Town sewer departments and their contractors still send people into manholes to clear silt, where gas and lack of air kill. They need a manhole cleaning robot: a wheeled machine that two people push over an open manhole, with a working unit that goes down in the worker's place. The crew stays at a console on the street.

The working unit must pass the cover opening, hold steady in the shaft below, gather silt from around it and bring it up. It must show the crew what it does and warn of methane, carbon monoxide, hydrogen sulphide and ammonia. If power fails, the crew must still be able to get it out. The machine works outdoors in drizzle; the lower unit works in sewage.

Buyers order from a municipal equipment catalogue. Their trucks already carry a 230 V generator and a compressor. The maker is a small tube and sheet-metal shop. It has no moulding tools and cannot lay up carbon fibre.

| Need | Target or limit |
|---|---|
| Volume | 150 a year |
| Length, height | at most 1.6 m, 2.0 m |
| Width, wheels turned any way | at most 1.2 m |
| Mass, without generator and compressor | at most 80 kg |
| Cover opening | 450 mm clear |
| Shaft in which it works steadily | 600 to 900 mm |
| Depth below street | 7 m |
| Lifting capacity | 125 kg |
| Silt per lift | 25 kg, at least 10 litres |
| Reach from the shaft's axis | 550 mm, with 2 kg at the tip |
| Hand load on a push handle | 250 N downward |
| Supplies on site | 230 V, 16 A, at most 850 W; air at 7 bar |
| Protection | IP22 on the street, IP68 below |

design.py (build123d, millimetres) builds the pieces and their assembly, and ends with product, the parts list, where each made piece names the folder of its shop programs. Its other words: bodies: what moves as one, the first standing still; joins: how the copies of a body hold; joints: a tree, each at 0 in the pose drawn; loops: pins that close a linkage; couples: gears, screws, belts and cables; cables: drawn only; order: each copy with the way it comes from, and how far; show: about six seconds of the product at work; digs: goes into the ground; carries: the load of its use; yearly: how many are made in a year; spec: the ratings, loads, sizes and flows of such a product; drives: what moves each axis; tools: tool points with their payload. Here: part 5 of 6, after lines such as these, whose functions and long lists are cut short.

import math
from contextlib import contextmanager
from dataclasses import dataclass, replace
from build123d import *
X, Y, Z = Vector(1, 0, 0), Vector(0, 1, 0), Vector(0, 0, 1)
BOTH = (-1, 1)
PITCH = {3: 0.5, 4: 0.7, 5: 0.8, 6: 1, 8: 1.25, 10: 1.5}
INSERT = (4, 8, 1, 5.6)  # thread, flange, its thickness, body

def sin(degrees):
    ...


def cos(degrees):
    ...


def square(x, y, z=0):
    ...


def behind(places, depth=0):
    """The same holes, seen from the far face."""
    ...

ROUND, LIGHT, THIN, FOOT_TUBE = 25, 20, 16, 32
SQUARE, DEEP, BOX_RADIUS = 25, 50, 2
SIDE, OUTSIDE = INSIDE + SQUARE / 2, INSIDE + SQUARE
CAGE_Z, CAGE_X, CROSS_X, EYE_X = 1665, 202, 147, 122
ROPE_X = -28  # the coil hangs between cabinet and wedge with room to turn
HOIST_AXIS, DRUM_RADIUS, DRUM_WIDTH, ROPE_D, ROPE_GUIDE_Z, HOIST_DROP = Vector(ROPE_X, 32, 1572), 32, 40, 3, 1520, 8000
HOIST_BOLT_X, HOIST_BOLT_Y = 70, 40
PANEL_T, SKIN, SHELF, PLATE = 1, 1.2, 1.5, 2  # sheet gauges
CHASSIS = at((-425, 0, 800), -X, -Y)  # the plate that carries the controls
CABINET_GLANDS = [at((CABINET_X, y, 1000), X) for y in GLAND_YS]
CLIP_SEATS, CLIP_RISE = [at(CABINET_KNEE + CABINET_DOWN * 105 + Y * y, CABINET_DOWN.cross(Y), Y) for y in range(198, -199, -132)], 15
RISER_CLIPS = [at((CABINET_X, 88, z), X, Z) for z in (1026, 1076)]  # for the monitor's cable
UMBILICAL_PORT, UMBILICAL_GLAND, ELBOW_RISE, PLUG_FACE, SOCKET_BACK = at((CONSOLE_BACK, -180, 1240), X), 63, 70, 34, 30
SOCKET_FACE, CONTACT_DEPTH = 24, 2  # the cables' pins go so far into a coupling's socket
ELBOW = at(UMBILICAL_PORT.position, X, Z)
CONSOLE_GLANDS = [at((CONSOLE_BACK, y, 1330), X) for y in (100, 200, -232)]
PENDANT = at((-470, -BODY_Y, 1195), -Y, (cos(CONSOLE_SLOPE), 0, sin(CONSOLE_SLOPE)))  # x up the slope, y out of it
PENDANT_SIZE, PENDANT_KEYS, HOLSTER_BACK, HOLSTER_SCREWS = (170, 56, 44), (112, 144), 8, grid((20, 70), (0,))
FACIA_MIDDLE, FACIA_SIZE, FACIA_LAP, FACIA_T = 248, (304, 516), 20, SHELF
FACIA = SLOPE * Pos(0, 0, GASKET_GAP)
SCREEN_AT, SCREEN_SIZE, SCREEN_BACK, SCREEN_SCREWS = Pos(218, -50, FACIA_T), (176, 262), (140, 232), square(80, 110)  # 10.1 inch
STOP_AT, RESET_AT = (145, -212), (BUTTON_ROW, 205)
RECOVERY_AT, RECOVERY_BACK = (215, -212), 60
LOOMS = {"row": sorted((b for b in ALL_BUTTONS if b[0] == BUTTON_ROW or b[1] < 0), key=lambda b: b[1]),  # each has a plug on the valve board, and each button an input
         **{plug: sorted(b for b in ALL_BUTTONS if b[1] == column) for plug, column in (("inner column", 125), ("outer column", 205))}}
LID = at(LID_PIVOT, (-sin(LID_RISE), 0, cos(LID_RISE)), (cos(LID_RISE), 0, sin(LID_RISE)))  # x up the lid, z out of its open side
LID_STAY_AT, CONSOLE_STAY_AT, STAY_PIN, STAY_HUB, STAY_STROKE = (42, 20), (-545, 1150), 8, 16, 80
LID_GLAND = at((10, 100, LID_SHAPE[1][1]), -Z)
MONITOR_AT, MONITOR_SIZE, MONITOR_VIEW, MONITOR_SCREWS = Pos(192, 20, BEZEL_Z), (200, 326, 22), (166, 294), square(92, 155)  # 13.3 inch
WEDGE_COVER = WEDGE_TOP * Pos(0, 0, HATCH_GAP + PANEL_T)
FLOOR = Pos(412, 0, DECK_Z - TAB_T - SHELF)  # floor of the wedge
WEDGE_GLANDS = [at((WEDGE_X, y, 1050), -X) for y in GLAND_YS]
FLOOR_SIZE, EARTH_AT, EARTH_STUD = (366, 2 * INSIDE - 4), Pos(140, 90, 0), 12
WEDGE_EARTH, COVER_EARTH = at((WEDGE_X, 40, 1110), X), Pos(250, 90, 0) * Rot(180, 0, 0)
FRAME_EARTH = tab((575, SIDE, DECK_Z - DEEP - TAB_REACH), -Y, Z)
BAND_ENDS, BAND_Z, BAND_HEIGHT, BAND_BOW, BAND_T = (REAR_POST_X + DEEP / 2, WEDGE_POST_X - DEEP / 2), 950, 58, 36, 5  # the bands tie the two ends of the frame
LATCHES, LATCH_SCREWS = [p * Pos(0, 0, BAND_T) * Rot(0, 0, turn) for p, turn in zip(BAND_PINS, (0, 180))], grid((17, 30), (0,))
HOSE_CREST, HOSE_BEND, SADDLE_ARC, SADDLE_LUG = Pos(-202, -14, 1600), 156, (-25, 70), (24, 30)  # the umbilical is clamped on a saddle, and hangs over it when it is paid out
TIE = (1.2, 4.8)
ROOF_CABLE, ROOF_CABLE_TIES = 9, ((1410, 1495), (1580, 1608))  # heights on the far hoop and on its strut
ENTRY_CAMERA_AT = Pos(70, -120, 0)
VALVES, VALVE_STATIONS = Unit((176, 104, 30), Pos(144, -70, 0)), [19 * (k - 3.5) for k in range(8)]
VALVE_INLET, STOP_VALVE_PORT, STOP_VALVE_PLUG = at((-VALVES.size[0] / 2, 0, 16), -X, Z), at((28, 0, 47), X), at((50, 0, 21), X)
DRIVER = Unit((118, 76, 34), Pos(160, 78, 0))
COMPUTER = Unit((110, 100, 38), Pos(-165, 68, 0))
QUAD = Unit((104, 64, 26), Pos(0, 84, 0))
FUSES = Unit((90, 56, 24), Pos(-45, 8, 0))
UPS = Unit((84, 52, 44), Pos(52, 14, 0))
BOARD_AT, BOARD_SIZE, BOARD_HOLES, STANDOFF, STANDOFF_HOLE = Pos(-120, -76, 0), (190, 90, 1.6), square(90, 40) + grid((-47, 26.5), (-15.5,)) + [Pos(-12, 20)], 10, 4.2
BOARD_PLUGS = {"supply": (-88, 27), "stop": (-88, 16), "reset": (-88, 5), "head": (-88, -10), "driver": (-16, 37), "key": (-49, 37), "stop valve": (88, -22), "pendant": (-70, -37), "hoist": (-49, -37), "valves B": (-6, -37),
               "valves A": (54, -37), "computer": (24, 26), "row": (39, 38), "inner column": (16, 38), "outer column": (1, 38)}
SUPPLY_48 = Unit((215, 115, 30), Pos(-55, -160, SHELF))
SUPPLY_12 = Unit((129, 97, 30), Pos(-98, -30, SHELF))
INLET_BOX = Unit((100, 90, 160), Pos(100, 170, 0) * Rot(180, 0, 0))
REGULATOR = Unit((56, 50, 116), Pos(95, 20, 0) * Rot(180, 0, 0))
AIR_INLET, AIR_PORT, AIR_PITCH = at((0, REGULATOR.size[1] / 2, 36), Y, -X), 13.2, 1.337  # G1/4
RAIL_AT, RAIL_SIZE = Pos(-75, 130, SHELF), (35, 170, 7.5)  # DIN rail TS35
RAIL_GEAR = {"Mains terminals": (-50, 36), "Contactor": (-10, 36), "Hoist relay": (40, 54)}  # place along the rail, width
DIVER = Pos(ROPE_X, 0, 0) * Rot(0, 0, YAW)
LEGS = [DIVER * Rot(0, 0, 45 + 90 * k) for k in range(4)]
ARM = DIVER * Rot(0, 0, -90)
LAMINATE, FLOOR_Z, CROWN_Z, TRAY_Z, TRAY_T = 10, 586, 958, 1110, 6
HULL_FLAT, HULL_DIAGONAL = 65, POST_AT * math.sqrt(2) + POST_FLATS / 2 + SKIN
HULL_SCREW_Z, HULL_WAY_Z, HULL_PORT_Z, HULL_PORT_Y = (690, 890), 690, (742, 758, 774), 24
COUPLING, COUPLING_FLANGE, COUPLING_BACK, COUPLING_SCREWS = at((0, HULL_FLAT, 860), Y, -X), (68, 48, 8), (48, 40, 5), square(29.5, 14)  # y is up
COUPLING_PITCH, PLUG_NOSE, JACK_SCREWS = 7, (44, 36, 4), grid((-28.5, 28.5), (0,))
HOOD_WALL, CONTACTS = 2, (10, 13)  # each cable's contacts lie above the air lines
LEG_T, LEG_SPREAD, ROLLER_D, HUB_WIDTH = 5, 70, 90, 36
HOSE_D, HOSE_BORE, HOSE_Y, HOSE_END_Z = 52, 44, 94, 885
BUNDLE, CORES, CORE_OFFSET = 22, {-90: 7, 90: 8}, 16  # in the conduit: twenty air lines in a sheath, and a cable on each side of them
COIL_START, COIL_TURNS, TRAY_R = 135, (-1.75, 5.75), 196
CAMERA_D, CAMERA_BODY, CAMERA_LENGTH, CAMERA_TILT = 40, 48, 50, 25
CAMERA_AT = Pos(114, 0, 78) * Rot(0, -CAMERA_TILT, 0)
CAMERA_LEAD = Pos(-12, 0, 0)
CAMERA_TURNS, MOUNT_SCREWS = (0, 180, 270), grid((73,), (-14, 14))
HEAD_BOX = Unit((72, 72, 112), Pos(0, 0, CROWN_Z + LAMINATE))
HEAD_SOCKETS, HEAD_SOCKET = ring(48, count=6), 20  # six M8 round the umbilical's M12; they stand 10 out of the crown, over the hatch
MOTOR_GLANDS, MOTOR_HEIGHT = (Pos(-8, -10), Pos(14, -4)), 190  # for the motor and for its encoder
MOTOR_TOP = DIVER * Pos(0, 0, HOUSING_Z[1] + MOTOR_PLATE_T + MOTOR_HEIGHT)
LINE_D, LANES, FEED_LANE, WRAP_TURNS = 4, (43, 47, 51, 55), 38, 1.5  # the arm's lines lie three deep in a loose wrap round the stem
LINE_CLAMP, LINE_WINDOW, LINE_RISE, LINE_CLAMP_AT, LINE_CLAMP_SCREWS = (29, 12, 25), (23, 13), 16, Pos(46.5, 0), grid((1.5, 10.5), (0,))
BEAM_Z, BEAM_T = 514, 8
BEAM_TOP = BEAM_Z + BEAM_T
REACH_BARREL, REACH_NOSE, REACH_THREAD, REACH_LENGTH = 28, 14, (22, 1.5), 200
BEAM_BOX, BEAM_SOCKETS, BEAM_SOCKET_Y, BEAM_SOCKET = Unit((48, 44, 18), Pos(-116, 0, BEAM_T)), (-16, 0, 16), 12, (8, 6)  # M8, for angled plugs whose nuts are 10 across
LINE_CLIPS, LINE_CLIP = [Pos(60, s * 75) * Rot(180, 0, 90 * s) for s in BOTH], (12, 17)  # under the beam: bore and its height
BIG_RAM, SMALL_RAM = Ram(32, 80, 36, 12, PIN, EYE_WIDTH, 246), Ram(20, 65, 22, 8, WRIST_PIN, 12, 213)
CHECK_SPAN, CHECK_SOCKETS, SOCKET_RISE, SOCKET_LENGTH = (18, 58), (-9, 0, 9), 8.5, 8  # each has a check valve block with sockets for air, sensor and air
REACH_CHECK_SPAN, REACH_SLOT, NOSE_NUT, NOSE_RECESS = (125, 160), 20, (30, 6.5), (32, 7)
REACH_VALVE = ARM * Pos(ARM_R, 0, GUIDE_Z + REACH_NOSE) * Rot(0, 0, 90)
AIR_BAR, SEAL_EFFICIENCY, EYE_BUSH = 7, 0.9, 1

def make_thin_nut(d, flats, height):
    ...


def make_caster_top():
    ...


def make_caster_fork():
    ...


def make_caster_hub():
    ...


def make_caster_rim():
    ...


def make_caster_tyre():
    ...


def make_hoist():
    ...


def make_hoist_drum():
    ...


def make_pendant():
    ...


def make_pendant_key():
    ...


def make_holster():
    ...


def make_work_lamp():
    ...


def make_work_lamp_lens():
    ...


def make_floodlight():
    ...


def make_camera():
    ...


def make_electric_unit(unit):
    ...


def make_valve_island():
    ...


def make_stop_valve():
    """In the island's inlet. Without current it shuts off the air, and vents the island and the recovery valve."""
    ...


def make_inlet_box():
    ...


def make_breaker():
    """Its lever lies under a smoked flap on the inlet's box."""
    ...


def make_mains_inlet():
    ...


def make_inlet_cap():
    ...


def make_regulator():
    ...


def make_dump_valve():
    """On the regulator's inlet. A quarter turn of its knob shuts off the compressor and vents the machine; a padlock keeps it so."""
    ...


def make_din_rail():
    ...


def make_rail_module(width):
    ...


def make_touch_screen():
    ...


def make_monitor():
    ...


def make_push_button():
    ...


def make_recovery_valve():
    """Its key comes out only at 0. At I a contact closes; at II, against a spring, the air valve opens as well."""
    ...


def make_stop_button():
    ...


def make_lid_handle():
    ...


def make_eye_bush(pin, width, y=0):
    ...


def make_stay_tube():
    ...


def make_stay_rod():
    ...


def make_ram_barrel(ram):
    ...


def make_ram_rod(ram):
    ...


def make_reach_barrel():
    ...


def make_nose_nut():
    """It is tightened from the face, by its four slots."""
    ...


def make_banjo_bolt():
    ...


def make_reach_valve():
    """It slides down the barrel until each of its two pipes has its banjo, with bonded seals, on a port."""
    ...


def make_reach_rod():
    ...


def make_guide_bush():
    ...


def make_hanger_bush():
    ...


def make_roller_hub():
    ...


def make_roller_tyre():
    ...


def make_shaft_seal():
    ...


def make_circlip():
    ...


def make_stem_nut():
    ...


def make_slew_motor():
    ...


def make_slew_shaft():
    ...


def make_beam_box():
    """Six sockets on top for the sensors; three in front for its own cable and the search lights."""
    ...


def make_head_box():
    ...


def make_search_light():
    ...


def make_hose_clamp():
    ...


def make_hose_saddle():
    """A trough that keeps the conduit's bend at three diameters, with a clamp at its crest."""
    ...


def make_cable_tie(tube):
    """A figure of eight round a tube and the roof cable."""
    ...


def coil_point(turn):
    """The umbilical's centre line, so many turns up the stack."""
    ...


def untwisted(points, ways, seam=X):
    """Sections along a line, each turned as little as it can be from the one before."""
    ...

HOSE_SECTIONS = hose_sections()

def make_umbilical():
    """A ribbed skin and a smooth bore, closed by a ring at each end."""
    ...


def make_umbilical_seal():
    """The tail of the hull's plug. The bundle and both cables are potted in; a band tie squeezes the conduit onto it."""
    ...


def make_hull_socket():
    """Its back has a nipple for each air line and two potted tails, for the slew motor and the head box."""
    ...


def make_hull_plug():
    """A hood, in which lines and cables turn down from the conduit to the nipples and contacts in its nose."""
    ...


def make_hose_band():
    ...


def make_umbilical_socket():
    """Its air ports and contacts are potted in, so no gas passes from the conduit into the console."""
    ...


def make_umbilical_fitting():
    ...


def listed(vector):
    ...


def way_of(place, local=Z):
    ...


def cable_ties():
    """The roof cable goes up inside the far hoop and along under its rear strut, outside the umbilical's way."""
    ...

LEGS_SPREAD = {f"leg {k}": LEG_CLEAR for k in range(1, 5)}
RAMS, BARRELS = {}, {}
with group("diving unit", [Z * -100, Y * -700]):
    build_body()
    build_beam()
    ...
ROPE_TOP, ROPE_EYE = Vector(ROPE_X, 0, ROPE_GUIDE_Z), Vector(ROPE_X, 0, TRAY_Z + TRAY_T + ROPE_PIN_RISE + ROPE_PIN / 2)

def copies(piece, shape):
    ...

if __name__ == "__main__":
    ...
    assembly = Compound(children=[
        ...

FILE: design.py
        *copies("Caster top", make_caster_top()),  # Caster top
        *copies("Caster fork", make_caster_fork()),  # Caster fork
        *copies("Caster hub", make_caster_hub()),  # Caster hub
        *copies("Caster rim", make_caster_rim()),  # Caster rim
        *copies("Caster tyre", make_caster_tyre()),  # Caster tyre
        *copies("Hoist", make_hoist()),  # Hoist
        *copies("Hoist drum", make_hoist_drum()),  # Hoist drum
        *copies("Pendant", make_pendant()),  # Pendant
        *copies("Pendant key", make_pendant_key()),  # Pendant key
        *copies("Holster", make_holster()),  # Holster
        *copies("Work lamp", make_work_lamp()),  # Work lamp
        *copies("Work lamp lens", make_work_lamp_lens()),  # Work lamp lens
        *copies("Floodlight", make_floodlight()),  # Floodlight
        *copies("Camera", make_camera()),  # Camera
        *copies("Valve island", make_valve_island()),  # Valve island
        *copies("Stop valve", make_stop_valve()),  # Stop valve
        *copies("Stepper driver", make_electric_unit(DRIVER)),  # Stepper driver
        *copies("Computer", make_electric_unit(COMPUTER)),  # Computer
        *copies("Video combiner", make_electric_unit(QUAD)),  # Video combiner
        *copies("Fuse block", make_electric_unit(FUSES)),  # Fuse block
        *copies("Standby supply", make_electric_unit(UPS)),  # Standby supply
        *copies("Supply 48 V", make_electric_unit(SUPPLY_48)),  # Supply 48 V
        *copies("Supply 12 V", make_electric_unit(SUPPLY_12)),  # Supply 12 V
        *copies("Inlet box", make_inlet_box()),  # Inlet box
        *copies("Mains inlet", make_mains_inlet()),  # Mains inlet
        *copies("Inlet cap", make_inlet_cap()),  # Inlet cap
        *copies("Filter regulator", make_regulator()),  # Filter regulator
        *copies("Dump valve", make_dump_valve()),  # Dump valve
        *copies("DIN rail", make_din_rail()),  # DIN rail
        *copies("Breaker", make_breaker()),  # Breaker
        *copies("Mains terminals", make_rail_module(RAIL_GEAR["Mains terminals"][1])),  # Mains terminals
        *copies("Contactor", make_rail_module(RAIL_GEAR["Contactor"][1])),  # Contactor
        *copies("Hoist relay", make_rail_module(RAIL_GEAR["Hoist relay"][1])),  # Hoist relay
        *copies("Touch screen", make_touch_screen()),  # Touch screen
        *copies("Monitor", make_monitor()),  # Monitor
        *copies("Stop button", make_stop_button()),  # Stop button
        *copies("Green button", make_push_button()),  # Green button
        *copies("Red button", make_push_button()),  # Red button
        *copies("Blue button", make_push_button()),  # Blue button
        *copies("Recovery valve", make_recovery_valve()),  # Recovery valve
        *copies("Orange button", make_push_button()),  # Orange button
        *copies("Button nut", make_thin_nut(22, 26, 5)),  # Button nut
        *copies("Lid handle", make_lid_handle()),  # Lid handle
        *copies("Stay tube", make_stay_tube()),  # Stay tube
        *copies("Stay rod", make_stay_rod()),  # Stay rod
        *copies("Stay bush", make_eye_bush(STAY_PIN, STAY_HUB - 1.4, -STAY_HUB / 2)),  # Stay bush
        *copies("Cylinder bush", make_eye_bush(BIG_RAM.pin, BIG_RAM.eye)),  # Cylinder bush
        *copies("Wrist cylinder bush", make_eye_bush(SMALL_RAM.pin, SMALL_RAM.eye)),  # Wrist cylinder bush
        *copies("Cylinder barrel", make_ram_barrel(BIG_RAM)),  # Cylinder barrel
        *copies("Cylinder rod", make_ram_rod(BIG_RAM)),  # Cylinder rod
        *copies("Wrist cylinder barrel", make_ram_barrel(SMALL_RAM)),  # Wrist cylinder barrel
        *copies("Wrist cylinder rod", make_ram_rod(SMALL_RAM)),  # Wrist cylinder rod
        *copies("Reach barrel", make_reach_barrel()),  # Reach barrel
        *copies("Reach valve", make_reach_valve()),  # Reach valve
        *copies("Nose nut", make_nose_nut()),  # Nose nut
        *copies("Banjo bolt", make_banjo_bolt()),  # Banjo bolt
        *copies("Reach rod", make_reach_rod()),  # Reach rod
        *copies("Guide bush", make_guide_bush()),  # Guide bush
        *copies("Hanger bush", make_hanger_bush()),  # Hanger bush
        *copies("Roller hub", make_roller_hub()),  # Roller hub
        *copies("Roller tyre", make_roller_tyre()),  # Roller tyre
        *copies("Shaft seal", make_shaft_seal()),  # Shaft seal
        *copies("Circlip", make_circlip()),  # Circlip
        *copies("Stem nut", make_stem_nut()),  # Stem nut
        *copies("Slew motor", make_slew_motor()),  # Slew motor
        *copies("Slew motor shaft", make_slew_shaft()),  # Slew motor shaft
        *copies("Head box", make_head_box()),  # Head box
        *copies("Beam box", make_beam_box()),  # Beam box
        *copies("Search light", make_search_light()),  # Search light
        *copies("Hose clamp", make_hose_clamp()),  # Hose clamp
        *copies("Hose saddle", make_hose_saddle()),  # Hose saddle
        *copies("Hoop tie", make_cable_tie(ROUND)),  # Hoop tie
        *copies("Strut tie", make_cable_tie(THIN)),  # Strut tie
        *copies("Umbilical", make_umbilical()),  # Umbilical
        *copies("Umbilical seal", make_umbilical_seal()),  # Umbilical seal
        *copies("Hull socket", make_hull_socket()),  # Hull socket
        *copies("Hull plug", make_hull_plug()),  # Hull plug
        *copies("Hose band", make_hose_band()),  # Hose band
        *copies("Umbilical socket", make_umbilical_socket()),  # Umbilical socket
        *copies("Umbilical fitting", make_umbilical_fitting()),  # Umbilical fitting
        *copies("Fitting nut", make_thin_nut(UMBILICAL_GLAND, 72, 8)),  # Fitting nut
    ])

STEEL, STAINLESS, ALLOY, SHEET_ALLOY, ACETAL = "mild steel S235", "stainless steel 304", "aluminium 6061-T6", "aluminium 5052-H32", "acetal (POM)"
TUBE_STEEL = "structural steel S355"
TUBING, FRAME, WHITE_SHEET, BLACK_SHEET = (TUBE_STEEL, "black paint"), (STEEL, "black paint"), (SHEET_ALLOY, "white paint"), (SHEET_ALLOY, "black paint")
LAMINATE_GRADE = "phenolic laminate"
LAMINATED, BLACK_ALLOY, BRIGHT = (LAMINATE_GRADE, "#1e2022 plastic"), (ALLOY, "black paint"), (STAINLESS, "stainless")
CASTER = "swivel caster 200 with pedal brake"
HOIST = "electric hoist 125 kg, motor 230 V 500 W with brake, its hold-to-release lever and a hexagon for winding by hand, upper and lower limit switches in the motor's circuit, and encoder"
HOIST_PENDANT = "pendant station IP65 with two interlocked hold-to-run keys"
LATCH = "toggle latch with a wire loop"
MULTI_COUPLING = "sealed multi-coupling M63 for twenty air lines and two cables: bulkhead socket, and plug with a swivel conduit elbow"
HULL_COUPLING = "multi-coupling IP68 for twenty air lines and two cables: flanged socket, and angled plug with a potted tail for conduit 52"
CHECKED, CHECK_GRAMS = "double pilot check valve with two meter-out flow controls, bleed buttons and magnetic stroke sensor 12 V IP68", 80
WORK_LAMP = "round LED work lamp 12 V 10 W IP67"
INLET = "wall inlet IEC 60309 230 V 16 A IP44 with residual-current and overcurrent circuit breaker 16 A 30 mA"
STAY = "gas spring 6/14, stroke 80, 70 N, with bushed eyes"
BIG_CYLINDER = f"stainless air cylinder 32 x 80, 7 bar, with bushed eyes, {CHECKED}"
SMALL_CYLINDER = f"stainless air cylinder 20 x 65, 7 bar, with bushed eyes, {CHECKED}"
REACH_CYLINDER = "stainless air cylinder 25 x 150, 7 bar, nose M22 x 1.5, ports G1/8, with a magnet in its piston"
ROLLER = "treaded rubber wheel 90 x 36 on a nylon hub"
SLEW_MOTOR = "stepper gearmotor NEMA 23, 48 V, 1.5 N m, planetary 20:1, with absolute multi-turn encoder, IP68"


def made(folder, material, finish, **more):
    return {"folder": folder, "material": material, "finish": finish, **more}


def standard(name):
    return {"bought": name, "material": STAINLESS, "finish": "stainless"}


def bought(name, finish, material, grams, threads=(), **more):
    return {"bought": name, "finish": finish, "material": material, "grams": grams, **({"threads": threads} if threads else {}), **more}


def male(d, z0, z1, pitch=None):
    return [{"male": True, "d": d, "pitch": pitch or PITCH[d], "from": [0, 0, z0], "to": [0, 0, z1]}]


def female(places, d, depth, pitch=None):
    return [{"male": False, "d": d, "pitch": pitch or PITCH[d], "from": listed(p.position), "to": listed((p * Pos(0, 0, -depth)).position)} for p in places]


def feet(unit):
    return female(behind(unit.feet), 4, 10)


def thrust(bore, rod=0):
    return AIR_BAR * 0.1 * math.pi * (bore ** 2 - rod ** 2) / 4


def least_lever(pivot, pin, anchor, span):
    """In metres. A cylinder's lever is shortest at one end of the joint's range."""
    arms = [(Vector(pin) - Vector(pivot)).rotate(Axis.Z, angle) for angle in span]
    return min(arm.cross((Vector(pivot) + arm - Vector(anchor)).normalized()).length for arm in arms) / 1000


def air_drive(name, by, newtons, lever, speed):
    """On the working stroke: rated allows for the seals' friction, peak is the stall."""
    return {"joint": name, "by": by, "rated": round(SEAL_EFFICIENCY * newtons * lever, 1), "peak": round(newtons * lever, 1), "speed": speed}


def pose(seconds, legs=0, jaws=0, drum=180, **arm):
    return {"move": {"drum": drum, **dict.fromkeys(LEGS_SPREAD, legs), "jaw 1": jaws, "jaw 2": jaws, "slew": 0, "shoulder": 0, "reach": 0, "wrist": 0, **arm}, "seconds": seconds}


def run(body, frame, *points):
    return [(body, (frame * Pos(p)).position) for p in points]


def fixed(*points):
    return run("stand", Pos(), *points)


def headings(points):
    legs = [(b - a).normalized() for a, b in zip(points, points[1:])]
    return [(a + b).normalized() for a, b in zip(legs[:1] + legs, legs + legs[-1:])]


def cable(d, finish, *runs):
    """A smooth line through the points."""
    bodies, points = zip(*sum(runs, []))
    return {"d": d, "finish": finish, "through": [[body, listed(p), listed(way)] for body, p, way in zip(bodies, points, headings(points))]}


def through(gland, body="stand", sense=1):
    """From inside the box to outside, or back."""
    return run(body, gland, (0, 0, -22), (0, 0, -9), (0, 0, 26), (0, 0, 38))[::sense]


def terminal(frame, unit, y=0, rise=22):
    length, _, height = unit.size
    return run("stand", frame * unit.place, *[(length / 2 - 8, y, height + 8 + z) for z in (0, rise)])


def screw_terminal(piece, end, y=0):
    return run("stand", FLOOR * RAIL_AT, *[(end * 32, RAIL_GEAR[piece][0] + y, z) for z in (50, 76)])


def on_board(name, rise=36):
    x, y = BOARD_PLUGS[name]
    return run("stand", CHASSIS * BOARD_AT * Pos(0, 0, STANDOFF - SHELF + BOARD_SIZE[2]), (x, y, 10), (x, y, rise))


def along_band(k):
    """From the wedge, inside the far band, into the cabinet."""
    z = BAND_Z + 18 - 12 * k
    return fixed((90, OUTSIDE, z), (10, OUTSIDE + BAND_BOW - 12, z), (-110, OUTSIDE + BAND_BOW - 12, z), (-195, SIDE, z + 5)) + through(CABINET_GLANDS[k], sense=-1)


def socket(name, size, k, *lead_in):
    """The last points of a line, in the frame of a socket on its cylinder's check valve block."""
    return run(f"{name} barrel", BARRELS[name] * Pos(CHECK_SOCKETS[k], size.outside / 2 + SOCKET_RISE, CHECK_SPAN[1] + SOCKET_LENGTH), *lead_in, (0, 0, 8), (0, 0, 0))


def diver(*points):
    return run("diver", DIVER, *points)


def beam(*points):
    return run("slew", ARM, *points)


def abreast(line, seam, u, v):
    """A line beside the given one, as they lie in a bundle."""
    bodies, points = zip(*line)
    return [(body, plane.from_local_coords((u, v, 0))) for body, plane in zip(bodies, untwisted(points, headings(points), seam))]


def down_umbilical(offset=0, turn=0):
    """From the socket on the console, round the elbow and inside the conduit, to the plug on the diving unit."""
    lower = diver(*[(0, HOSE_Y, HOSE_END_Z + z) for z in (0, 6, 18)], *[plane.origin for plane in HOSE_SECTIONS[7:65:5] + HOSE_SECTIONS[65:-8:10]])
    line = lower + HOSE_LOOP + run("stand", ELBOW, (34, 0, ELBOW_RISE), (10, 0, ELBOW_RISE - 10), (0.5, 0, PLUG_FACE + 8), (0, 0, PLUG_FACE), (0, 0, SOCKET_FACE - CONTACT_DEPTH))
    return abreast(line, way_of(DIVER, -Y), offset * cos(turn), offset * sin(turn))[::-1]


def into_socket(x, y):
    return run("stand", ELBOW, (x, y, -SOCKET_BACK - 30), (x, y, -SOCKET_BACK))


def from_coupling(x, y):
    return run("diver", DIVER * COUPLING, (-x, y, -COUPLING_BACK[2]), (-x, y, -COUPLING_BACK[2] - 4))


def to_contacts(side):
    """Through the plug's hood into the socket."""
    x, y = CONTACTS
    return run("diver", DIVER * COUPLING, (-side * (CORE_OFFSET - 1), y + 3, 25), (-side * (x + 1), y, 15), (-side * x, y, COUPLING_FLANGE[2] - PLUG_NOSE[2] - CONTACT_DEPTH))


def from_bundle(column, row):
    """The twenty lines leave the socket's back in five columns of four, and turn down beside the slew motor."""
    x, v = (LINE_D + 0.2) * column, (LINE_D + 0.2) * (row - 1.5)
    return from_coupling(COUPLING_PITCH * column, COUPLING_PITCH * (1 - row)), x, v


def from_head_box(k):
    return run("diver", DIVER * HEAD_BOX.place * HEAD_SOCKETS[k], (0, 0, -HEAD_SOCKET), (0, 0, -HEAD_SOCKET - 20))


def leg_line(n, k):
    """Air, sensor and air: round the slew motor, out through a grommet and down to the cylinder."""
    (sx, sy), z, r, flip = ((1, 1), (-1, 1), (-1, -1), (1, -1))[n], HULL_PORT_Z[k], 38 + 4.2 * k, -(-1) ** n
    if k == 1:
        start = from_head_box((1, 2, 4, 5)[n]) + diver((sx * (r - 14), sy * (HULL_PORT_Y - 2), 884), (sx * r, sy * HULL_PORT_Y, 830))
    else:
        start, x, v = from_bundle(2 * sx, k // 2 + 2 * (sy > 0))
        turns = (52,) if sy > 0 else (52, 20, -10)
        start += diver((sx * 19, 46 + v / 2, 852 - 1.7 * v), *[(sx * (45 + 3 * k) * cos(turn), (45 + 3 * k) * sin(turn), 838 - 2 * v - 12 * step) for step, turn in enumerate(turns)])
    outside = diver(*[(sx * x, sy * HULL_PORT_Y, level) for x, level in ((r, z + 20), (r + 6, z + 5), (HULL_FLAT - 4, z), (HULL_FLAT + 4, z))]) + run("diver", LEGS[n], (86 + 4 * k, flip * 34, z - 7 - 3 * k))
    return cable(LINE_D, BLACK if k == 1 else BLUE, start, outside, socket(f"leg {n + 1}", BIG_RAM, 1 + flip * (k - 1)))


def slew_loop(radius, layer):
    """Out of the lower slot to the clamp under the keel, and one and a half turns round the stem to the clamp on the beam.
    At the ends of the slew the wrap is one turn at 1.5 times its radius, or two turns at 0.75 times, still 10 clear of the stem."""
    middle, top, drop = sum(LANES) / len(LANES), FLOOR_Z - LINE_RISE, FLOOR_Z - BEAM_TOP - 2 * LINE_RISE
    lead = diver((8, middle, top), (29, middle + 4, top - 3), (39, 71, top - 1), (33, 89, 584), (24, 103, 614), (12, 103, 655), (3, 88, 683), (0, HULL_FLAT, HULL_WAY_Z), (0, 50, HULL_WAY_Z + 8), (0, 43, 725))
    sweep_angle = 360 * WRAP_TURNS

    def wrap(body, angles):
        return run(body, DIVER, *[(-radius * sin(a), radius * cos(a), top - drop * a / sweep_angle + LINE_D * layer) for a in angles])
    return abreast(lead, way_of(DIVER, Y), radius - middle, LINE_D * layer)[::-1] + wrap("diver", (10, 55, 100, 150, 200)) + wrap("slew", [sweep_angle - a for a in (200, 150, 100, 55, 10, -8)])


def through_clip(s, seat):
    x, z = LINE_CLIPS[0].position.X + LINE_D * cos(60 * seat), BEAM_Z - LINE_CLIP[1] + LINE_D * sin(60 * seat)
    return beam((x, s * 67, z), (x, s * 83, z))


def to_jaw(s, k):
    return through_clip(s, (2, 3, 4)[k]) + beam((50, s * 98, 501 - 4 * k), (31, s * 114, 501 - 4 * k), (25, s * (130 + 4 * k), 505 - 4 * k)) + socket(f"jaw {1 + (s < 0)}", BIG_RAM, k, (0, 0, 90))


def to_wrist(s, k):
    """A loop hangs beside each wrist cylinder: 370 of line from clip to socket, of which full swing and full reach take 310."""
    y = s * (78 + 4.2 * k)
    return (through_clip(s, (1, 0, 5)[k]) + beam((74, y + s * 20, 492), (102, y + s * 16, 468)) + run("upper arm", ARM, (113, y + s * 6, 410))
            + run("forearm", ARM, (115, y + s * 2, 355), (145, y, 322), (176, y, 355)) + socket(f"wrist {1 + (s > 0)}", SMALL_RAM, k, (0, 0, 40)))


def to_reach(k):
    """A loop hangs between the arm's plates, for the shoulder's swing."""
    y = CHECK_SOCKETS[k]
    mouth = REACH_VALVE * Pos(y, REACH_BARREL / 2 + SOCKET_RISE, REACH_CHECK_SPAN[0] - SOCKET_LENGTH)
    y = 2.6 * y or -18
    return beam((102, y, 496)) + run("upper arm", ARM, (104, y, 425), (114, (y + CHECK_SOCKETS[k]) / 2, 403)) + run("upper arm", mouth, (0, 0, -42), (0, 0, 0))


def arm_lines():
    """Each air line from the beam's clamp to its cylinder, in their order across the wrap."""
    def over_edge(s, j):
        x, z = 61 + 3 * (j - 1.5), 2 * (j % 2)
        return beam(*([] if s > 0 else [(x + 8, 24, 533 + z), (x + 23, 8, 528 + z), (x + 20, -17, 528 + z)]), (x + 2, s * 39, 526 + z), (x, s * 53, 505 + z))

    def to_shoulder(k):
        y = 42 + 2.1 * k
        return beam((36 + k, 26 + k, 528), (12, y, 526), (-45, y + 2, 526), (-64, y + 3, 517), (-68, y - 3, 498)) + socket("shoulder", BIG_RAM, k, (0, 1, 20))

    sides = {s: [over_edge(s, j) + to(s, k) for j, (to, k) in enumerate(((to_jaw, 0), (to_jaw, 2), (to_wrist, 0), (to_wrist, 2)))] for s in BOTH}
    reach = [beam((66, 20, 529), (80, 6, 527), (89, -17, 526), (95, -23, 516)) + to_reach(0), beam((66, 25, 530), (90, 25, 520)) + to_reach(2)]
    return [to_shoulder(0), to_shoulder(2), *sides[1], reach[1], *sides[-1][:2], reach[0], *sides[-1][2:]]


def arm_sensors():
    """From the top of the beam box, down in front of the search lights, and forward under the beam."""
    def forward(s, j, *more):
        x, y, top = BEAM_BOX.place.position.X + BEAM_SOCKETS[j], 35 - 4.2 * j, BEAM_TOP + BEAM_BOX.size[2] + BEAM_SOCKET[1]
        over = beam((x, s * BEAM_SOCKET_Y, top), (x, s * (BEAM_SOCKET_Y + 1), top + 7), (x + 2, s * 25, top + 10), ((x - 74) / 2, s * (y + 7), top + 9 - 2 * j))
        return over + beam((-74, s * (y + 8), top - 3), (-66, s * (y + 11), 521), (-55, s * (y + 4), 505), *[(far, s * y, 505) for far in more])

    yield forward(1, 2)[:-2] + beam((-71, 34, 520), (-72, 33, 498)) + socket("shoulder", BIG_RAM, 1, (0, 0, 14))
    yield forward(-1, 2, -36, 40) + beam((82, -18, 506)) + to_reach(1)
    for s in BOTH:
        for j, to in enumerate((to_jaw, to_wrist)):
            yield forward(s, j, -36, 36) + beam((55 + 5 * j, s * 46, 500)) + to(s, 1)


def behind_facia(spot, back=40):
    return run("stand", FACIA * Pos(*spot, FACIA_T - back), (0, 0, -30), (0, 0, 0))


def button_loom(plug, spots):
    """A multicore from its own plug to the first button, and on from each to the next: a core for each button, and their common."""
    backs = [Vector(x, y, FACIA_T - 40) for x, y in spots]
    yield cable(5, GREY, on_board(plug), fixed((-495, 108 - BOARD_PLUGS[plug][0], 900), (-460, -backs[0].Y, 1020)), behind_facia(spots[0]))
    for a, b in zip(backs, backs[1:]):
        way = (b - a).normalized() * 6
        yield cable(4, GREY, run("stand", FACIA, a + way, a + way - Z * 6, (a + b) / 2 - Z * 20, b - way - Z * 6, b - way))


def from_switch_box(s, *points):
    return cable(6, BLACK, run("stand", Pos(HOIST_AXIS), (-93, s * 48, 20), (-93, s * 70, 24)), fixed(*points))


def earth_lead(*runs):
    return cable(4, "#b8c820 plastic", *runs)


def on_stud(place, turn=0):
    return run("stand", place * Rot(0, 0, turn), (2.5, 0, 9.5), (14, 0, 12), (28, 0, 24))

# Rails, all from the 230 V 16 A inlet and its 30 mA breaker, and then a 6 A fuse. Frame, wedge, its floor and its cover each have an earth
# lead; hoist and supplies are earthed by their cables. Cabinet, console, pendant and diving unit hold nothing above 48 V.
#   230 V 3 A, by the contactor, the reversing relay and the hoist's own upper and lower limit switches: hoist motor; its spring brake lifts with it.
#   48 V 4.2 A, by the contactor: stepper driver, and through the umbilical the slew motor (2.8 A a phase).
#   12 V 12 A, always on, by the fuse block: computer with touch screen and roof lamps (10 A); standby supply (10 A). They draw 11 A in all.
#   12 V from the standby supply, which bridges ten minutes without mains: combiner with monitor, cameras, head box and sensors (5 A); valve board (5 A).
#   12 V coil rail, on the valve board: through the stop button and a relay that holds itself in. It feeds contactor, pendant, stop valve, valve coils and recovery key.
#   12 V lamp rail, from the coil rail through a second relay that the gas detector's alarm contact holds in: search lights, stepper driver's enable.
# The stop button drops the coil rail, and it stays dead until the blue button is pressed: contactor and hoist relay drop, the brake sets, the search
# lights go out, the stop valve shuts off the air and vents the valves, and each cylinder's check valves hold it; the cameras stay on. The computer
# reads the coil rail, and clears its outputs when it drops. Each of the sixteen command buttons has an input of its own.
# Sixteen MOSFETs switch the two coils (85 mA each) of eight valves, for each leg, shoulder, reach, wrist and grab. The hoist relay's coils hang on the
# pendant's two hold-to-run keys; a seventeenth MOSFET lets the computer forbid hoisting, but it can't start the hoist.
# To save power it forbids hoisting while the beam slews, and slews only while the hoist's encoder stands still.
# Hoist encoder and entry camera come by the roof cable. Slew encoder, leg sensors and cameras plug into the head box; the six sensors of arm and
# grab and the search lights into the beam box, which has one cable to the head box. The head box reports them and the gas by RS-485, to computer and stepper driver.
# Air: dump valve, filter regulator, stop valve, valve island, twenty lines, and at each cylinder a check valve and a meter-out needle for each chamber.
# The bleed buttons on a cylinder let it go slack.
# Recovery, after a power cut, under a gas alarm or with a hung computer; the stop button cuts this too. The key at I enables the stepper driver, feeds it
# 12 V 1 A if its 48 V is down, and starts its stored move: slowly to the nearest quarter turn, where the ram guards stand between the legs. It also permits
# hoisting, by an eighteenth MOSFET. Held on at II, the key's valve feeds the island's second exhaust gallery, which folds the legs, stows the arm and shuts
# the grab, on the air in the compressor's receiver. Without mains the hoist is then wound up by the hexagon on its motor.
BLACK, GREY, BLUE = "black rubber", "grey rubber", "#3a3fc0 plastic"
STOP_VALVE = CHASSIS * VALVES.place * VALVE_INLET
HOSE_LOOP = [*run("diver", DIVER, HOSE_SECTIONS[-1].origin, coil_point(COIL_TURNS[1] + 0.05)),
             *fixed((-38, 176, 1484), (-120, 202, 1508), (-184, 152, 1546)), *run("stand", HOSE_CREST, (0, 84, -16), (0, 32, 0), (0, 16, 0), (0, -16, 0), (0, -32, 0), (-1, -78, -14)),
             *fixed((-218, -160, 1518), (-230, -180, 1430)), *run("stand", ELBOW, (90, 0, ELBOW_RISE), (56, 0, ELBOW_RISE))]
CABLES = [
    cable(ROPE_D, "steel", fixed((ROPE_X, 0, HOIST_AXIS.Z), ROPE_TOP), run("diver", Pos(), ROPE_EYE)),
    cable(HOSE_D, "#1c1e22 rubber", HOSE_LOOP),
    # Mains
    cable(9, BLACK, run("stand", FLOOR * INLET_BOX.place, (0, 0, 12), (0, 0, -30)), fixed((440, 115, 1070)), screw_terminal("Mains terminals", 1)[::-1]),
    earth_lead(run("stand", FLOOR * INLET_BOX.place, (0, 6.5, 12), (0, 6.5, -24)), on_stud(FLOOR * EARTH_AT, 120)[::-1]),
    earth_lead(on_stud(FLOOR * EARTH_AT, 200), fixed((420, 55, 1085), (300, 60, 1100)), on_stud(WEDGE_EARTH)[::-1]),
    earth_lead(on_stud(FLOOR * EARTH_AT, 270), fixed((520, -20, 1070), (430, 10, 1090)), on_stud(WEDGE_COVER * COVER_EARTH, 120)[::-1]),
    earth_lead(run("stand", FLOOR * INLET_BOX.place, (50, -30, 40), (62, -36, 44)), run("stand", FRAME_EARTH, (0, 0, 24), (0, 0, 2.75))),
    cable(7, BLACK, screw_terminal("Mains terminals", -1, 6), screw_terminal("Contactor", -1, -6)[::-1]),
    cable(7, BLACK, screw_terminal("Mains terminals", -1, -8), terminal(FLOOR, SUPPLY_12, 25)[::-1]),
    cable(7, BLACK, screw_terminal("Contactor", 1, -8), fixed((430, 0, 1066)), terminal(FLOOR, SUPPLY_48, 30)[::-1]),
    cable(7, BLACK, screw_terminal("Contactor", 1, 8), screw_terminal("Hoist relay", 1, -8)[::-1]),
    cable(9, BLACK, screw_terminal("Hoist relay", -1, 18), through(WEDGE_GLANDS[3]), fixed((168, 228, 1110), (200, 238, 1300), (205, 225, 1460), (165, 190, 1540), (60, 150, 1560)),
          run("stand", Pos(HOIST_AXIS), (-36, 96, -14), (-60, 68, -18), (-62, 48, -18))),
    cable(8, BLACK, run("stand", Pos(HOIST_AXIS), (-42, 48, 24), (-38, 68, 24), (0, 80, 24), (90, 80, 20), (180, 78, 8), (210, 72, 0), (214, 58, 0))),
    # From the wedge to the cabinet
    cable(7, BLACK, terminal(FLOOR, SUPPLY_48, -30), fixed((380, -90, 1085), (272, 90, 1070)), through(WEDGE_GLANDS[0]), along_band(0), fixed((-335, 165, 955), (-328, 238, 872)),
          *[run("stand", seat, *[(x, 0, CLIP_RISE) for x in (14, 6, -6, -14)]) for seat in behind(CLIP_SEATS, PANEL_T)], fixed((-340, -238, 872), (-410, -210, 962), (-480, -190, 940)), terminal(CHASSIS, DRIVER, 20)[::-1]),
    cable(8, BLACK, terminal(FLOOR, SUPPLY_12, -25), fixed((300, 30, 1085), (268, 135, 1068)), through(WEDGE_GLANDS[1]), along_band(1), fixed((-440, 150, 975), (-505, 20, 930)), terminal(CHASSIS, FUSES, 14)[::-1]),
    cable(6, GREY, screw_terminal("Hoist relay", -1, -10), through(WEDGE_GLANDS[2]), along_band(2), fixed((-440, 205, 975), (-505, 190, 820)), on_board("hoist")[::-1]),
    cable(6, GREY, screw_terminal("Contactor", -1, 8), screw_terminal("Hoist relay", -1, -20)[::-1]),
    cable(8, BLUE, run("stand", FLOOR * REGULATOR.place, (0, -40, 36), (0, -62, 36)), fixed((400, 130, 935), (200, 222, 935)), along_band(3), fixed((-450, 225, 970), (-505, 150, 810), (-515, 30, 745)),
          run("stand", STOP_VALVE * STOP_VALVE_PORT, (0, 0, 22), (0, 0, 0))),
    *[cable(6, BLUE, run("stand", CHASSIS * VALVES.place, (-82, 26 + 8 * s, VALVES.size[2]), (-84, 30 + 8 * s, 76 - 4 * s)), fixed((-536 + 4 * s, 70, 900), (-465, 185 + 5 * s, 1060)),
            behind_facia((RECOVERY_AT[0] + 3, RECOVERY_AT[1] - 5 * s), RECOVERY_BACK)) for s in BOTH],
    # Controls
    cable(6, BLACK, terminal(CHASSIS, FUSES, 5, 46), terminal(CHASSIS, UPS, 0, 30)[::-1]),
    cable(6, BLACK, terminal(CHASSIS, UPS, 12), terminal(CHASSIS, QUAD, -22, 40)[::-1]),
    cable(6, BLACK, terminal(CHASSIS, FUSES, -5), terminal(CHASSIS, COMPUTER, -20, 30)[::-1]),
    cable(6, BLACK, terminal(CHASSIS, UPS, -12), fixed((-515, 20, 790), (-495, 130, 775)), on_board("supply")[::-1]),
    cable(10, GREY, on_board("computer"), terminal(CHASSIS, COMPUTER, -30)[::-1]),
    *[cable(8, GREY, on_board(plug), run("stand", CHASSIS * VALVES.place, (-110, y, 46), (VALVE_STATIONS[0] - 8, y, 46))) for plug, y in (("valves A", -34), ("valves B", -45))],
    cable(6, GREY, terminal(CHASSIS, COMPUTER, -10), terminal(CHASSIS, QUAD, -12)[::-1]),
    cable(6, GREY, terminal(CHASSIS, COMPUTER, 5, 32), fixed((-525, 50, 875), (-525, -160, 865)), terminal(CHASSIS, DRIVER, -20, 36)[::-1]),
    cable(7, BLACK, terminal(CHASSIS, COMPUTER, 30), fixed((-480, 90, 1040)), run("stand", FACIA * SCREEN_AT, (0, 0, -70), (0, 0, -28))),
    cable(6, "#d8201c plastic", on_board("stop", 44), fixed((-510, 205, 900), (-440, 205, 1100)), behind_facia(STOP_AT)),
    cable(5, GREY, on_board("reset", 52), fixed((-522, 214, 900), (-490, 120, 1010), (-510, -150, 1040)), behind_facia(RESET_AT)),
    cable(6, GREY, on_board("driver", 66), fixed((-532, 60, 800), (-530, -140, 850)), terminal(CHASSIS, DRIVER, -10, 46)[::-1]),
    cable(5, GREY, on_board("key", 48), fixed((-505, 185, 900), (-452, 215, 1070)), behind_facia((RECOVERY_AT[0] - 5, RECOVERY_AT[1]), RECOVERY_BACK)),
    cable(4, GREY, on_board("stop valve", 70), run("stand", STOP_VALVE * STOP_VALVE_PLUG, (0, 0, 20), (0, 0, 0))),
    cable(7, BLACK, on_board("pendant", 60), fixed((-530, 180, 900), (-450, 140, 1060), (-385, -110, 1290), (-356, -214, 1328)), through(CONSOLE_GLANDS[2]),
          fixed((-232, -250, 1322), (-226, -292, 1262), (-275, -304, 1192), (-338, -304, 1180), (-326, -308, 1236), (-268, -312, 1282), (-258, -312, 1336), (-296, -310, 1346)),
          run("stand", PENDANT, *[(PENDANT_SIZE[0] + x, 0, HOLSTER_BACK + PENDANT_SIZE[2] / 2) for x in (32, 18)])),
    *[lead for plug, spots in LOOMS.items() for lead in button_loom(plug, spots)],
    cable(7, BLACK, terminal(CHASSIS, QUAD, 16), fixed((-455, 10, 965), (-335, 76, 968)), *[run("stand", seat, *[(x, 0, CLIP_RISE) for x in (-14, -6, 6, 14)]) for seat in behind(RISER_CLIPS, PANEL_T)],
          fixed((-326, 90, 1135), (-360, 100, 1290)), through(CONSOLE_GLANDS[0]), fixed((-252, 100, 1372), (-310, 100, 1410)), through(LID * LID_GLAND, "lid", -1),
          run("lid", LID, (45, 100, 12), (MONITOR_AT.position.X - MONITOR_SIZE[0] / 2, 100, 12))),
    cable(ROOF_CABLE, BLACK, terminal(CHASSIS, COMPUTER, 18, 30), fixed((-440, 160, 1060), (-360, 200, 1290)), through(CONSOLE_GLANDS[1]), fixed((-246, 232, 1356)),
          *[run("stand", place, *[(((ROUND if piece == "Hoop tie" else THIN) + ROOF_CABLE) / 2 + TIE[0], 0, z) for z in (-14, 0, 14)]) for piece, _, place in cable_ties()],
          run("stand", Pos(HOIST_AXIS), (-131, 82, 40), (-121, 62, 38), (-120, 48, 38))),
    from_switch_box(-1, (-60, -120, 1655), (-40, -180, CAGE_Z + 6)),
    from_switch_box(1, (0, 135, 1650), (40, 180, CAGE_Z + 6)),
    from_switch_box(-1, (-10, -105, 1645), (ENTRY_CAMERA_AT.position.X - CAMERA_BODY / 2, ENTRY_CAMERA_AT.position.Y, CAGE_Z - 5)),
    from_switch_box(1, (0, 122, 1620), (110, 148, 1638), (170, 150, 1640), (178, 150, 1662), (178, 150, CAGE_Z + ROUND / 2 + SKIN)),
    # To the umbilical's socket: air, slew motor, and the head box's video, RS-485, and alarm contact with lamp rail
    cable(BUNDLE, BLUE, run("stand", CHASSIS * VALVES.place, (0, 0, 72), (0, 22, 92)), fixed((-515, -135, 900), (-445, -170, 1100), (-400, -180, 1205)), into_socket(0, 0)),
    cable(7, BLACK, terminal(CHASSIS, DRIVER), fixed((-440, -210, 1060), (-395, -202, 1205)), into_socket(0, 19)),
    cable(6, BLACK, terminal(CHASSIS, QUAD), fixed((-425, -110, 1020), (-390, -158, 1205)), into_socket(0, -19)),
    cable(5, GREY, terminal(CHASSIS, COMPUTER, 40, 34), fixed((-430, 20, 1070), (-385, -150, 1225)), into_socket(10, -17)),
    cable(6, GREY, on_board("head", 58), fixed((-530, 226, 900), (-440, 60, 1060), (-378, -152, 1195)), into_socket(-10, -17)),
    # Down the umbilical
    cable(BUNDLE, BLUE, down_umbilical()),
    *[cable(d, BLACK, down_umbilical(CORE_OFFSET, turn), to_contacts(sin(turn))) for turn, d in CORES.items()],
    # Diving unit
    cable(CORES[-90], BLACK, from_coupling(-CONTACTS[0], CONTACTS[1]), diver((-12, 40, 880), (-11, 12, 892)), run("diver", MOTOR_TOP * MOTOR_GLANDS[0], (0, 2, 24), (0, 0, 0))),
    cable(CORES[90], BLACK, from_coupling(*CONTACTS), diver((7, 34, 878), (1, 7, 896)), run("diver", DIVER * HEAD_BOX.place, (0, 0, -HEAD_SOCKET - 20), (0, 0, -HEAD_SOCKET))),
    cable(LINE_D, BLACK, from_head_box(0), run("diver", MOTOR_TOP * MOTOR_GLANDS[1], (0, 0, 20), (0, 0, 0))),
    *[cable(5, BLUE, run("diver", crown * CAMERA_AT * CAMERA_LEAD, (0, 0, 0), (0, 0, 14)), run("diver", crown, (78, 0, 98), (56, 0, 68), (HEAD_BOX.size[0] / 2, 0, 62)))
      for crown in (DIVER * Rot(0, 0, turn) * Pos(0, 0, CROWN_Z + LAMINATE) for turn in CAMERA_TURNS)],
    *[leg_line(n, k) for n in range(len(LEGS)) for k in range(len(CHECK_SOCKETS))],
    *[cable(LINE_D, GREY, start, diver((1.3 * x, 46 + 0.7 * v, 852 - 1.3 * v), (x, 42 + v, 830), (x, 42 + v, 790)), slew_loop(LANES[k // 3], k % 3 - 1), line)
      for k, line in enumerate(arm_lines()) for start, x, v in [from_bundle(k % 3 - 1, k // 3)]],
    cable(5, BLACK, from_head_box(3), diver((-26, 10, 890), (-22, 33, 845), (-13, 36, 790)), slew_loop(FEED_LANE, 0), beam((27, 26, 529), (0, 37, 526), (-30, 26, 527), (-62, 3, 534), (-86, 0, 534))),
    *[cable(LINE_D, BLACK, line) for line in arm_sensors()],
    *[cable(LINE_D, BLACK, beam((-86, s * 16, 534), (-80, s * 17, 534), (-77, s * 28, 532), (-79, s * 42, 531), (-85, s * 44, 531))) for s in BOTH],
]

product = {
    "name": "Manhole cleaning robot",
    "yearly": 150,
    "pieces": {
        "Foot arch": made("foot_arch", *TUBING),
        "Saddle": made("saddle", *TUBING),
        "Foot prop": made("foot_prop", *TUBING),
        "Console leg": made("console_leg", *TUBING),
        "Wedge leg": made("wedge_leg", *TUBING),
        "Side hoop": made("side_hoop", *TUBING),
        "Rear post": made("rear_post", *TUBING),
        "Desk rail": made("desk_rail", *TUBING),
        "Front post": made("front_post", *TUBING),
        "Sill": made("sill", *TUBING),
        "Cross rail": made("cross_rail", *TUBING),
        "Low rail": made("low_rail", *TUBING),
        "Wedge post": made("wedge_post", *TUBING),
        "Deck rail": made("deck_rail", *TUBING),
        "Front tube": made("front_tube", *TUBING),
        "Diagonal": made("diagonal", *TUBING),
        "Right knee brace": made("right_knee_brace", *TUBING),
        "Left knee brace": made("left_knee_brace", *TUBING),
        "Cage tube": made("cage_tube", *TUBING),
        "Right strut": made("right_strut", *TUBING),
        "Left strut": made("left_strut", *TUBING),
        "Hoist beam": made("hoist_beam", *TUBING),
        "Hoist guard": made("hoist_guard", *TUBING),
        "Guard rung": made("guard_rung", *TUBING),
        "Brow bar": made("brow_bar", *TUBING),
        "Bull bar": made("bull_bar", *TUBING),
        "Right bonnet rail": made("right_bonnet_rail", *TUBING),
        "Left bonnet rail": made("left_bonnet_rail", *TUBING),
        "Right handlebar": made("right_handlebar", *TUBING),
        "Left handlebar": made("left_handlebar", *TUBING),
        "Lifting peg": made("lifting_peg", *TUBING),
        "Desk handle": made("desk_handle", *TUBING),
        "Hose hook": made("hose_hook", *TUBING),
        "Rail loop": made("rail_loop", *TUBING),
        "Crush sleeve": made("crush_sleeve", *TUBING),
        "Sign rod": made("sign_rod", *TUBING),
        "Sign": made("sign", *FRAME),
        "Apron": made("apron", *FRAME),
        "Gusset": made("gusset", *FRAME),
        "Skid": made("skid", *FRAME),
        "Post cap": made("post_cap", *FRAME),
        "Sill cap": made("sill_cap", *FRAME),
        "Caster plate": made("caster_plate", *FRAME),
        "Tab": made("tab", *FRAME),
        "Plain tab": made("plain_tab", *FRAME),
        "Pin tab": made("pin_tab", *FRAME),
        "Side panel": made("side_panel", *WHITE_SHEET),
        "Door": made("door", *WHITE_SHEET),
        "Cabinet": made("cabinet", *WHITE_SHEET),
        "Cabinet side": made("cabinet_side", *WHITE_SHEET),
        "Console": made("console", *WHITE_SHEET),
        "Console side": made("console_side", *WHITE_SHEET),
        "Holster side": made("holster_side", *WHITE_SHEET),
        "Hinge plate": made("hinge_plate", *WHITE_SHEET),
        "Lid": made("lid", *WHITE_SHEET),
        "Lid side": made("lid_side", *WHITE_SHEET),
        "Wedge": made("wedge", *WHITE_SHEET),
        "Wedge side": made("wedge_side", *WHITE_SHEET),
        "Wedge cover": made("wedge_cover", *WHITE_SHEET),
        "Bonnet": made("bonnet", *WHITE_SHEET),
        "Leg cover": made("leg_cover", *WHITE_SHEET),
        "Arm cover": made("arm_cover", *WHITE_SHEET),
        "Ram guard": made("ram_guard", *WHITE_SHEET),
        "Tail cover": made("tail_cover", *WHITE_SHEET),
        "Hose hanger": made("hose_hanger", *WHITE_SHEET),
        "Facia": made("facia", *BLACK_SHEET),
        "Bezel": made("bezel", *BLACK_SHEET),
        "Wedge floor": made("wedge_floor", *BLACK_SHEET),
        "Side band": made("side_band", *BLACK_SHEET),
        "Roof": made("roof", *BLACK_SHEET),
        "Front hull": made("front_hull", *BLACK_SHEET),
        "Rear hull": made("rear_hull", *BLACK_SHEET),
        "Hatch cover": made("hatch_cover", *BLACK_SHEET),
        "Camera mount": made("camera_mount", *BLACK_SHEET),
        "Lid doubler": made("lid_doubler", *WHITE_SHEET),
        "Stay doubler": made("stay_doubler", *WHITE_SHEET),
        "Chassis": made("chassis", SHEET_ALLOY, "aluminium"),
        "Crown plate": made("crown_plate", *LAMINATED),
        "Keel plate": made("keel_plate", *LAMINATED),
        "Leg plate": made("leg_plate", *LAMINATED),
        "Body post": made("body_post", *BLACK_ALLOY),
        "Tray post": made("tray_post", *BLACK_ALLOY),
        "Coil tray": made("coil_tray", *BLACK_ALLOY),
        "Lug": made("lug", *BLACK_ALLOY),
        "Slew housing": made("slew_housing", *BLACK_ALLOY),
        "Motor plate": made("motor_plate", *BLACK_ALLOY),
        "Beam": made("beam", *BLACK_ALLOY),
        "Arm plate": made("arm_plate", *BLACK_ALLOY),
        "Guide block": made("guide_block", *BLACK_ALLOY),
        "Guard block": made("guard_block", *BLACK_ALLOY),
        "Fork": made("fork", ALLOY, "aluminium"),
        "Wrist block": made("wrist_block", ALLOY, "aluminium"),
        "Fork pin": made("fork_pin", *BRIGHT),
        "Axle": made("axle", *BRIGHT),
        "Arm axle": made("arm_axle", *BRIGHT),
        "Guard axle": made("guard_axle", *BRIGHT),
        "Clevis axle": made("clevis_axle", *BRIGHT),
        "Jaw axle": made("jaw_axle", *BRIGHT),
        "Wrist axle": made("wrist_axle", *BRIGHT),
        "Anchor axle": made("anchor_axle", *BRIGHT),
        "Stem": made("stem", *BRIGHT),
        "Inner spacer": made("inner_spacer", *BRIGHT),
        "Outer spacer": made("outer_spacer", *BRIGHT),
        "Nut spacer": made("nut_spacer", *BRIGHT),
        "Jaw bracket": made("jaw_bracket", *BRIGHT),
        "Guide rod": made("guide_rod", *BRIGHT),
        "Pivot bush": made("pivot_bush", ACETAL, "#d8dadc plastic"),
        "Wrist bush": made("wrist_bush", ACETAL, "#d8dadc plastic"),
        "Eye spacer": made("eye_spacer", ACETAL, "black plastic"),
        "Clevis spacer": made("clevis_spacer", ACETAL, "black plastic"),
        "Wrist spacer": made("wrist_spacer", ACETAL, "black plastic"),
        "Lever spacer": made("lever_spacer", ACETAL, "black plastic"),
        "Shovel": made("shovel", STAINLESS, "#3c4652 paint"),
        "Blade": made("blade", STAINLESS, "#202224 paint"),
        "Hanger": made("hanger", STAINLESS, "#202224 paint"),
        "Jaw back": made("jaw_back", STAINLESS, "#202224 paint"),
        "Jaw side": made("jaw_side", STAINLESS, "#202224 paint"),
        "Left jaw side": made("left_jaw_side", STAINLESS, "#202224 paint"),
        "Jaw lip": made("jaw_lip", STAINLESS, "#202224 paint"),
        "Jaw clevis": made("jaw_clevis", STAINLESS, "white paint"),
        "Valve board": made("valve_board", "FR4", "green plastic"),
        "Cap screw M3x6": standard("ISO4762 M3x6"),
        "Cap screw M4x16": standard("ISO4762 M4x16"),
        "Cap screw M5x10": standard("ISO4762 M5x10"),
        "Cap screw M5x12": standard("ISO4762 M5x12"),
        "Cap screw M5x16": standard("ISO4762 M5x16"),
        "Cap screw M5x20": standard("ISO4762 M5x20"),
        "Cap screw M5x25": standard("ISO4762 M5x25"),
        "Cap screw M6x12": standard("ISO4762 M6x12"),
        "Cap screw M6x20": standard("ISO4762 M6x20"),
        "Cap screw M6x30": standard("ISO4762 M6x30"),
        "Cap screw M8x20": standard("ISO4762 M8x20"),
        "Cap screw M8x25": standard("ISO4762 M8x25"),
        "Button screw M4x8": standard("ISO7380 M4x8"),
        "Button screw M4x10": standard("ISO7380 M4x10"),
        "Button screw M5x8": standard("ISO7380 M5x8"),
        "Button screw M5x10": standard("ISO7380 M5x10"),
        "Button screw M5x12": standard("ISO7380 M5x12"),
        "Button screw M5x16": standard("ISO7380 M5x16"),
        "Button screw M6x12": standard("ISO7380 M6x12"),
        "Button screw M6x16": standard("ISO7380 M6x16"),
        "Bolt M8x40": standard("ISO4017 M8x40"),
        "Bolt M8x45": standard("ISO4017 M8x45"),
        "Bolt M10x20": standard("ISO4017 M10x20"),
        "Lock nut M5": standard("ISO7040 M5"),
        "Lock nut M6": standard("ISO7040 M6"),
        "Lock nut M8": standard("ISO7040 M8"),
        "Lock nut M10": standard("ISO7040 M10"),
        "Clinch nut M4": standard("CLINCH M4"),
        "Clinch nut M5": standard("CLINCH M5"),
        "Clinch nut M6": standard("CLINCH M6"),
        "Washer M6": standard("ISO7089 M6"),
        "Washer M8": standard("ISO7089 M8"),
        "Earth stud": standard("STUD M5x12"),
        "Standoff M3x10": standard("STANDOFF M3x10"),
        "Stud M8x40": standard("ROD M8x40"),
        "Dowel 4x12": standard("ISO2338 4x12"),
        "E-clip": standard("DIN6799 8"),
        "Bearing inner ring": {"bought": "BEARING 6005"},
        "Bearing outer ring": {"bought": "BEARING 6005"},
        "Shoulder screw 8x4": bought("shoulder screw 8 x 4, M6", "stainless", STAINLESS, 11, male(6, 0, -11)),
        "Shoulder screw 8x10": bought("shoulder screw ISO 7379 8 x 10, M6", "stainless", STAINLESS, 13, male(6, 0, -11)),
        "Shoulder screw 8x16": bought("shoulder screw ISO 7379 8 x 16, M6", "stainless", STAINLESS, 15, male(6, 0, -11)),
        "Eye bolt M8": bought("eye bolt M8 x 36", "black paint", STEEL, 60, male(8, 0, -36)),
        "Rope fork": bought("stainless fork terminal M10 with pin and split ring, 400 kg", "stainless", STAINLESS, 95, male(10, 0, -19)),
        "Washer M5": bought("large washer ISO 7093 M5", "stainless", STAINLESS, 1.5),
        "Large washer M6": bought("large washer ISO 7093 M6", "stainless", STAINLESS, 2.8),
        "Threaded insert": bought("flanged knurled threaded insert M4 x 5", "stainless", STAINLESS, 0.8, female([Pos(0, 0, INSERT[2])], 4, LEG_T + INSERT[2])),
        "Slot grommet": bought("oval grommet 58 x 30", "black rubber", "rubber", 3),
        "Hatch gasket": bought("self-adhesive closed-cell EPDM foam strip 10 x 3", "black rubber", "foam", 8),
        "Facia gasket": bought("self-adhesive closed-cell EPDM foam frame 16 x 3", "black rubber", "foam", 9),
        "Gasket spacer": bought("nylon spacer 4.3 x 8 x 2", "white plastic", "PA6", 0.1),
        "Foot plug": bought("ribbed tube plug 32", "black plastic", "HDPE", 5),
        "Tube plug": bought("ribbed tube plug 25", "black plastic", "HDPE", 3),
        "Grip": bought("handle grip for 20 tube", "black rubber", "rubber", 45),
        "Grommet": bought("grommet 4 x 8 x 12", "black rubber", "rubber", 0.5),
        "Cable clip": bought("cable clamp block 7, M4", "black plastic", "PA6", 3, female([Rot(180, 0, 0)], 4, 10.5)),
        "Line clip": bought("cable clamp block 12, M4", "black plastic", "PA6", 5, female([Rot(180, 0, 0)], 4, 10.5)),
        "Line clamp": bought("rubber-lined clamp block for a flat bundle 23 x 13, M4", "black plastic", "PA6", 7, female(behind(LINE_CLAMP_SCREWS), 4, 9)),
        "Cable gland": bought("cable gland M16", "black plastic", "PA6", 7, male(16, 0, -8, 1.5)),
        "Gland nut": bought("gland lock nut M16", "black plastic", "PA6", 2, female([Pos(0, 0, 5)], 16, 5, 1.5)),
        "Latch": bought(LATCH, "zinc steel", STEEL, 25, female(behind(LATCH_SCREWS), 4, 6)),
        "Latch loop": bought(LATCH, "zinc steel", STEEL, 8),
        "Caster top": bought(CASTER, "zinc steel", STEEL, 500),
        "Caster fork": bought(CASTER, "white paint", STEEL, 750),
        "Caster hub": bought(CASTER, "black plastic", "PP", 250),
        "Caster rim": bought(CASTER, "zinc steel", STEEL, 120),
        "Caster tyre": bought(CASTER, "black rubber", "rubber", 620),
        "Hoist": bought(HOIST, "#26282a paint", STEEL, 8660, female(square(HOIST_BOLT_X, HOIST_BOLT_Y, CAGE_Z - SQUARE / 2 - HOIST_AXIS.Z), 8, 16)),
        "Hoist drum": bought(HOIST, "zinc steel", STEEL, 1600),
        "Pendant": bought(HOIST_PENDANT, "#ece4d0 plastic", "PP", 200),
        "Pendant key": bought(HOIST_PENDANT, "#f09018 plastic", "PP", 5),
        "Holster": bought("holster for a pendant station", "#ece4d0 plastic", "PP", 70, female(behind(HOLSTER_SCREWS), 4, 7.5)),
        "Work lamp": bought(WORK_LAMP, "black paint", ALLOY, 300, female([Rot(180, 0, 0)], 5, 10)),
        "Work lamp lens": bought(WORK_LAMP, "#f4f4ec plastic", "PC", 40),
        "Floodlight": bought("floodlight on its stirrup, LED 12 V 10 W IP66", "black paint", ALLOY, 240, female([Pos()], 5, 10)),
        "Camera": bought("camera 720p 120 degrees with infrared, 12 V 3 W IP68", "#2a2440 paint", ALLOY, 110, female([Pos()], 5, 10)),
        "Valve island": bought("valve island, eight 5/3 exhaust-centre solenoid valves, two coils 12 V 1 W each, with manual overrides and silencers", "aluminium", ALLOY, 1300, feet(VALVES) + female([VALVE_INLET], AIR_PORT, 12, AIR_PITCH)),
        "Stop valve": bought("solenoid dump valve 3/2 G1/4, normally closed, 12 V 2 W, with silencer and manual override", "black plastic", ALLOY, 130, male(AIR_PORT, 0, -10, AIR_PITCH)),
        "Stepper driver": bought("programmable stepper driver 12 to 48 V 4.2 A with RS-485", "black paint", ALLOY, 280, feet(DRIVER)),
        "Computer": bought("embedded computer with graphics processor 12 V 15 W", "grey paint", ALLOY, 380, feet(COMPUTER)),
        "Video combiner": bought("four-channel video combiner 12 V 4 W", "black paint", ALLOY, 160, feet(QUAD)),
        "Fuse block": bought("blade fuse block 12 V with cover: two fuses 10 A", "black plastic", "PA6", 90, feet(FUSES)),
        "Standby supply": bought("DC UPS 12 V 10 A with two outputs fused 5 A: lithium iron phosphate cells 1.5 Ah with protection and thermistor", "grey plastic", "PC", 280, feet(UPS)),
        "Supply 48 V": bought("power supply 230 V to 48 V 200 W", "aluminium", ALLOY, 660, feet(SUPPLY_48)),
        "Supply 12 V": bought("power supply 230 V to 12 V 150 W", "aluminium", ALLOY, 420, feet(SUPPLY_12)),
        "Inlet box": bought(INLET, "black plastic", "PC", 440, feet(INLET_BOX)),
        "Mains inlet": bought(INLET, "#2a62d0 plastic", "PA6", 110),
        "Inlet cap": bought(INLET, "#2a62d0 plastic", "PA6", 15),
        "Filter regulator": bought("filter regulator G1/4, 7 bar, with gauge", "black plastic", ALLOY, 350, feet(REGULATOR) + female([AIR_INLET], AIR_PORT, 12, AIR_PITCH)),
        "Dump valve": bought("lockable shut-off and dump valve G1/4", "black plastic", ALLOY, 140, male(AIR_PORT, 0, -10, AIR_PITCH)),
        "DIN rail": bought("DIN rail TS35 x 170", "zinc steel", STEEL, 58),
        "Breaker": bought(INLET, "#303234 plastic", "PC", 18),
        "Mains terminals": bought("rail terminals L, N and PE 230 V with fuse 6 A slow", "grey plastic", "PA6", 70),
        "Contactor": bought("contactor 25 A, coil 12 V", "#e4e4e0 plastic", "PA6", 190),
        "Hoist relay": bought("interlocked reversing relay 230 V 10 A, coils 12 V", "grey plastic", "PA6", 220),
        "Touch screen": bought("touch screen 10.1 inch 12 V 8 W, IP65 in front, with its panel seal", "#30343a plastic", "PC", 620, female(behind(SCREEN_SCREWS), 4, 7)),
        "Monitor": bought("monitor 13.3 inch full HD 12 V 12 W", "#1c2420 plastic", "PC", 800, female(MONITOR_SCREWS, 4, 9)),
        "Stop button": bought("latching emergency stop button 22 mm IP65", "#d8201c plastic", "PA6", 45, male(22, 0, -14, 1)),
        "Green button": bought("push button 22 mm IP65 green", "#1c9c50 plastic", "PA6", 22, male(22, 0, -14, 1)),
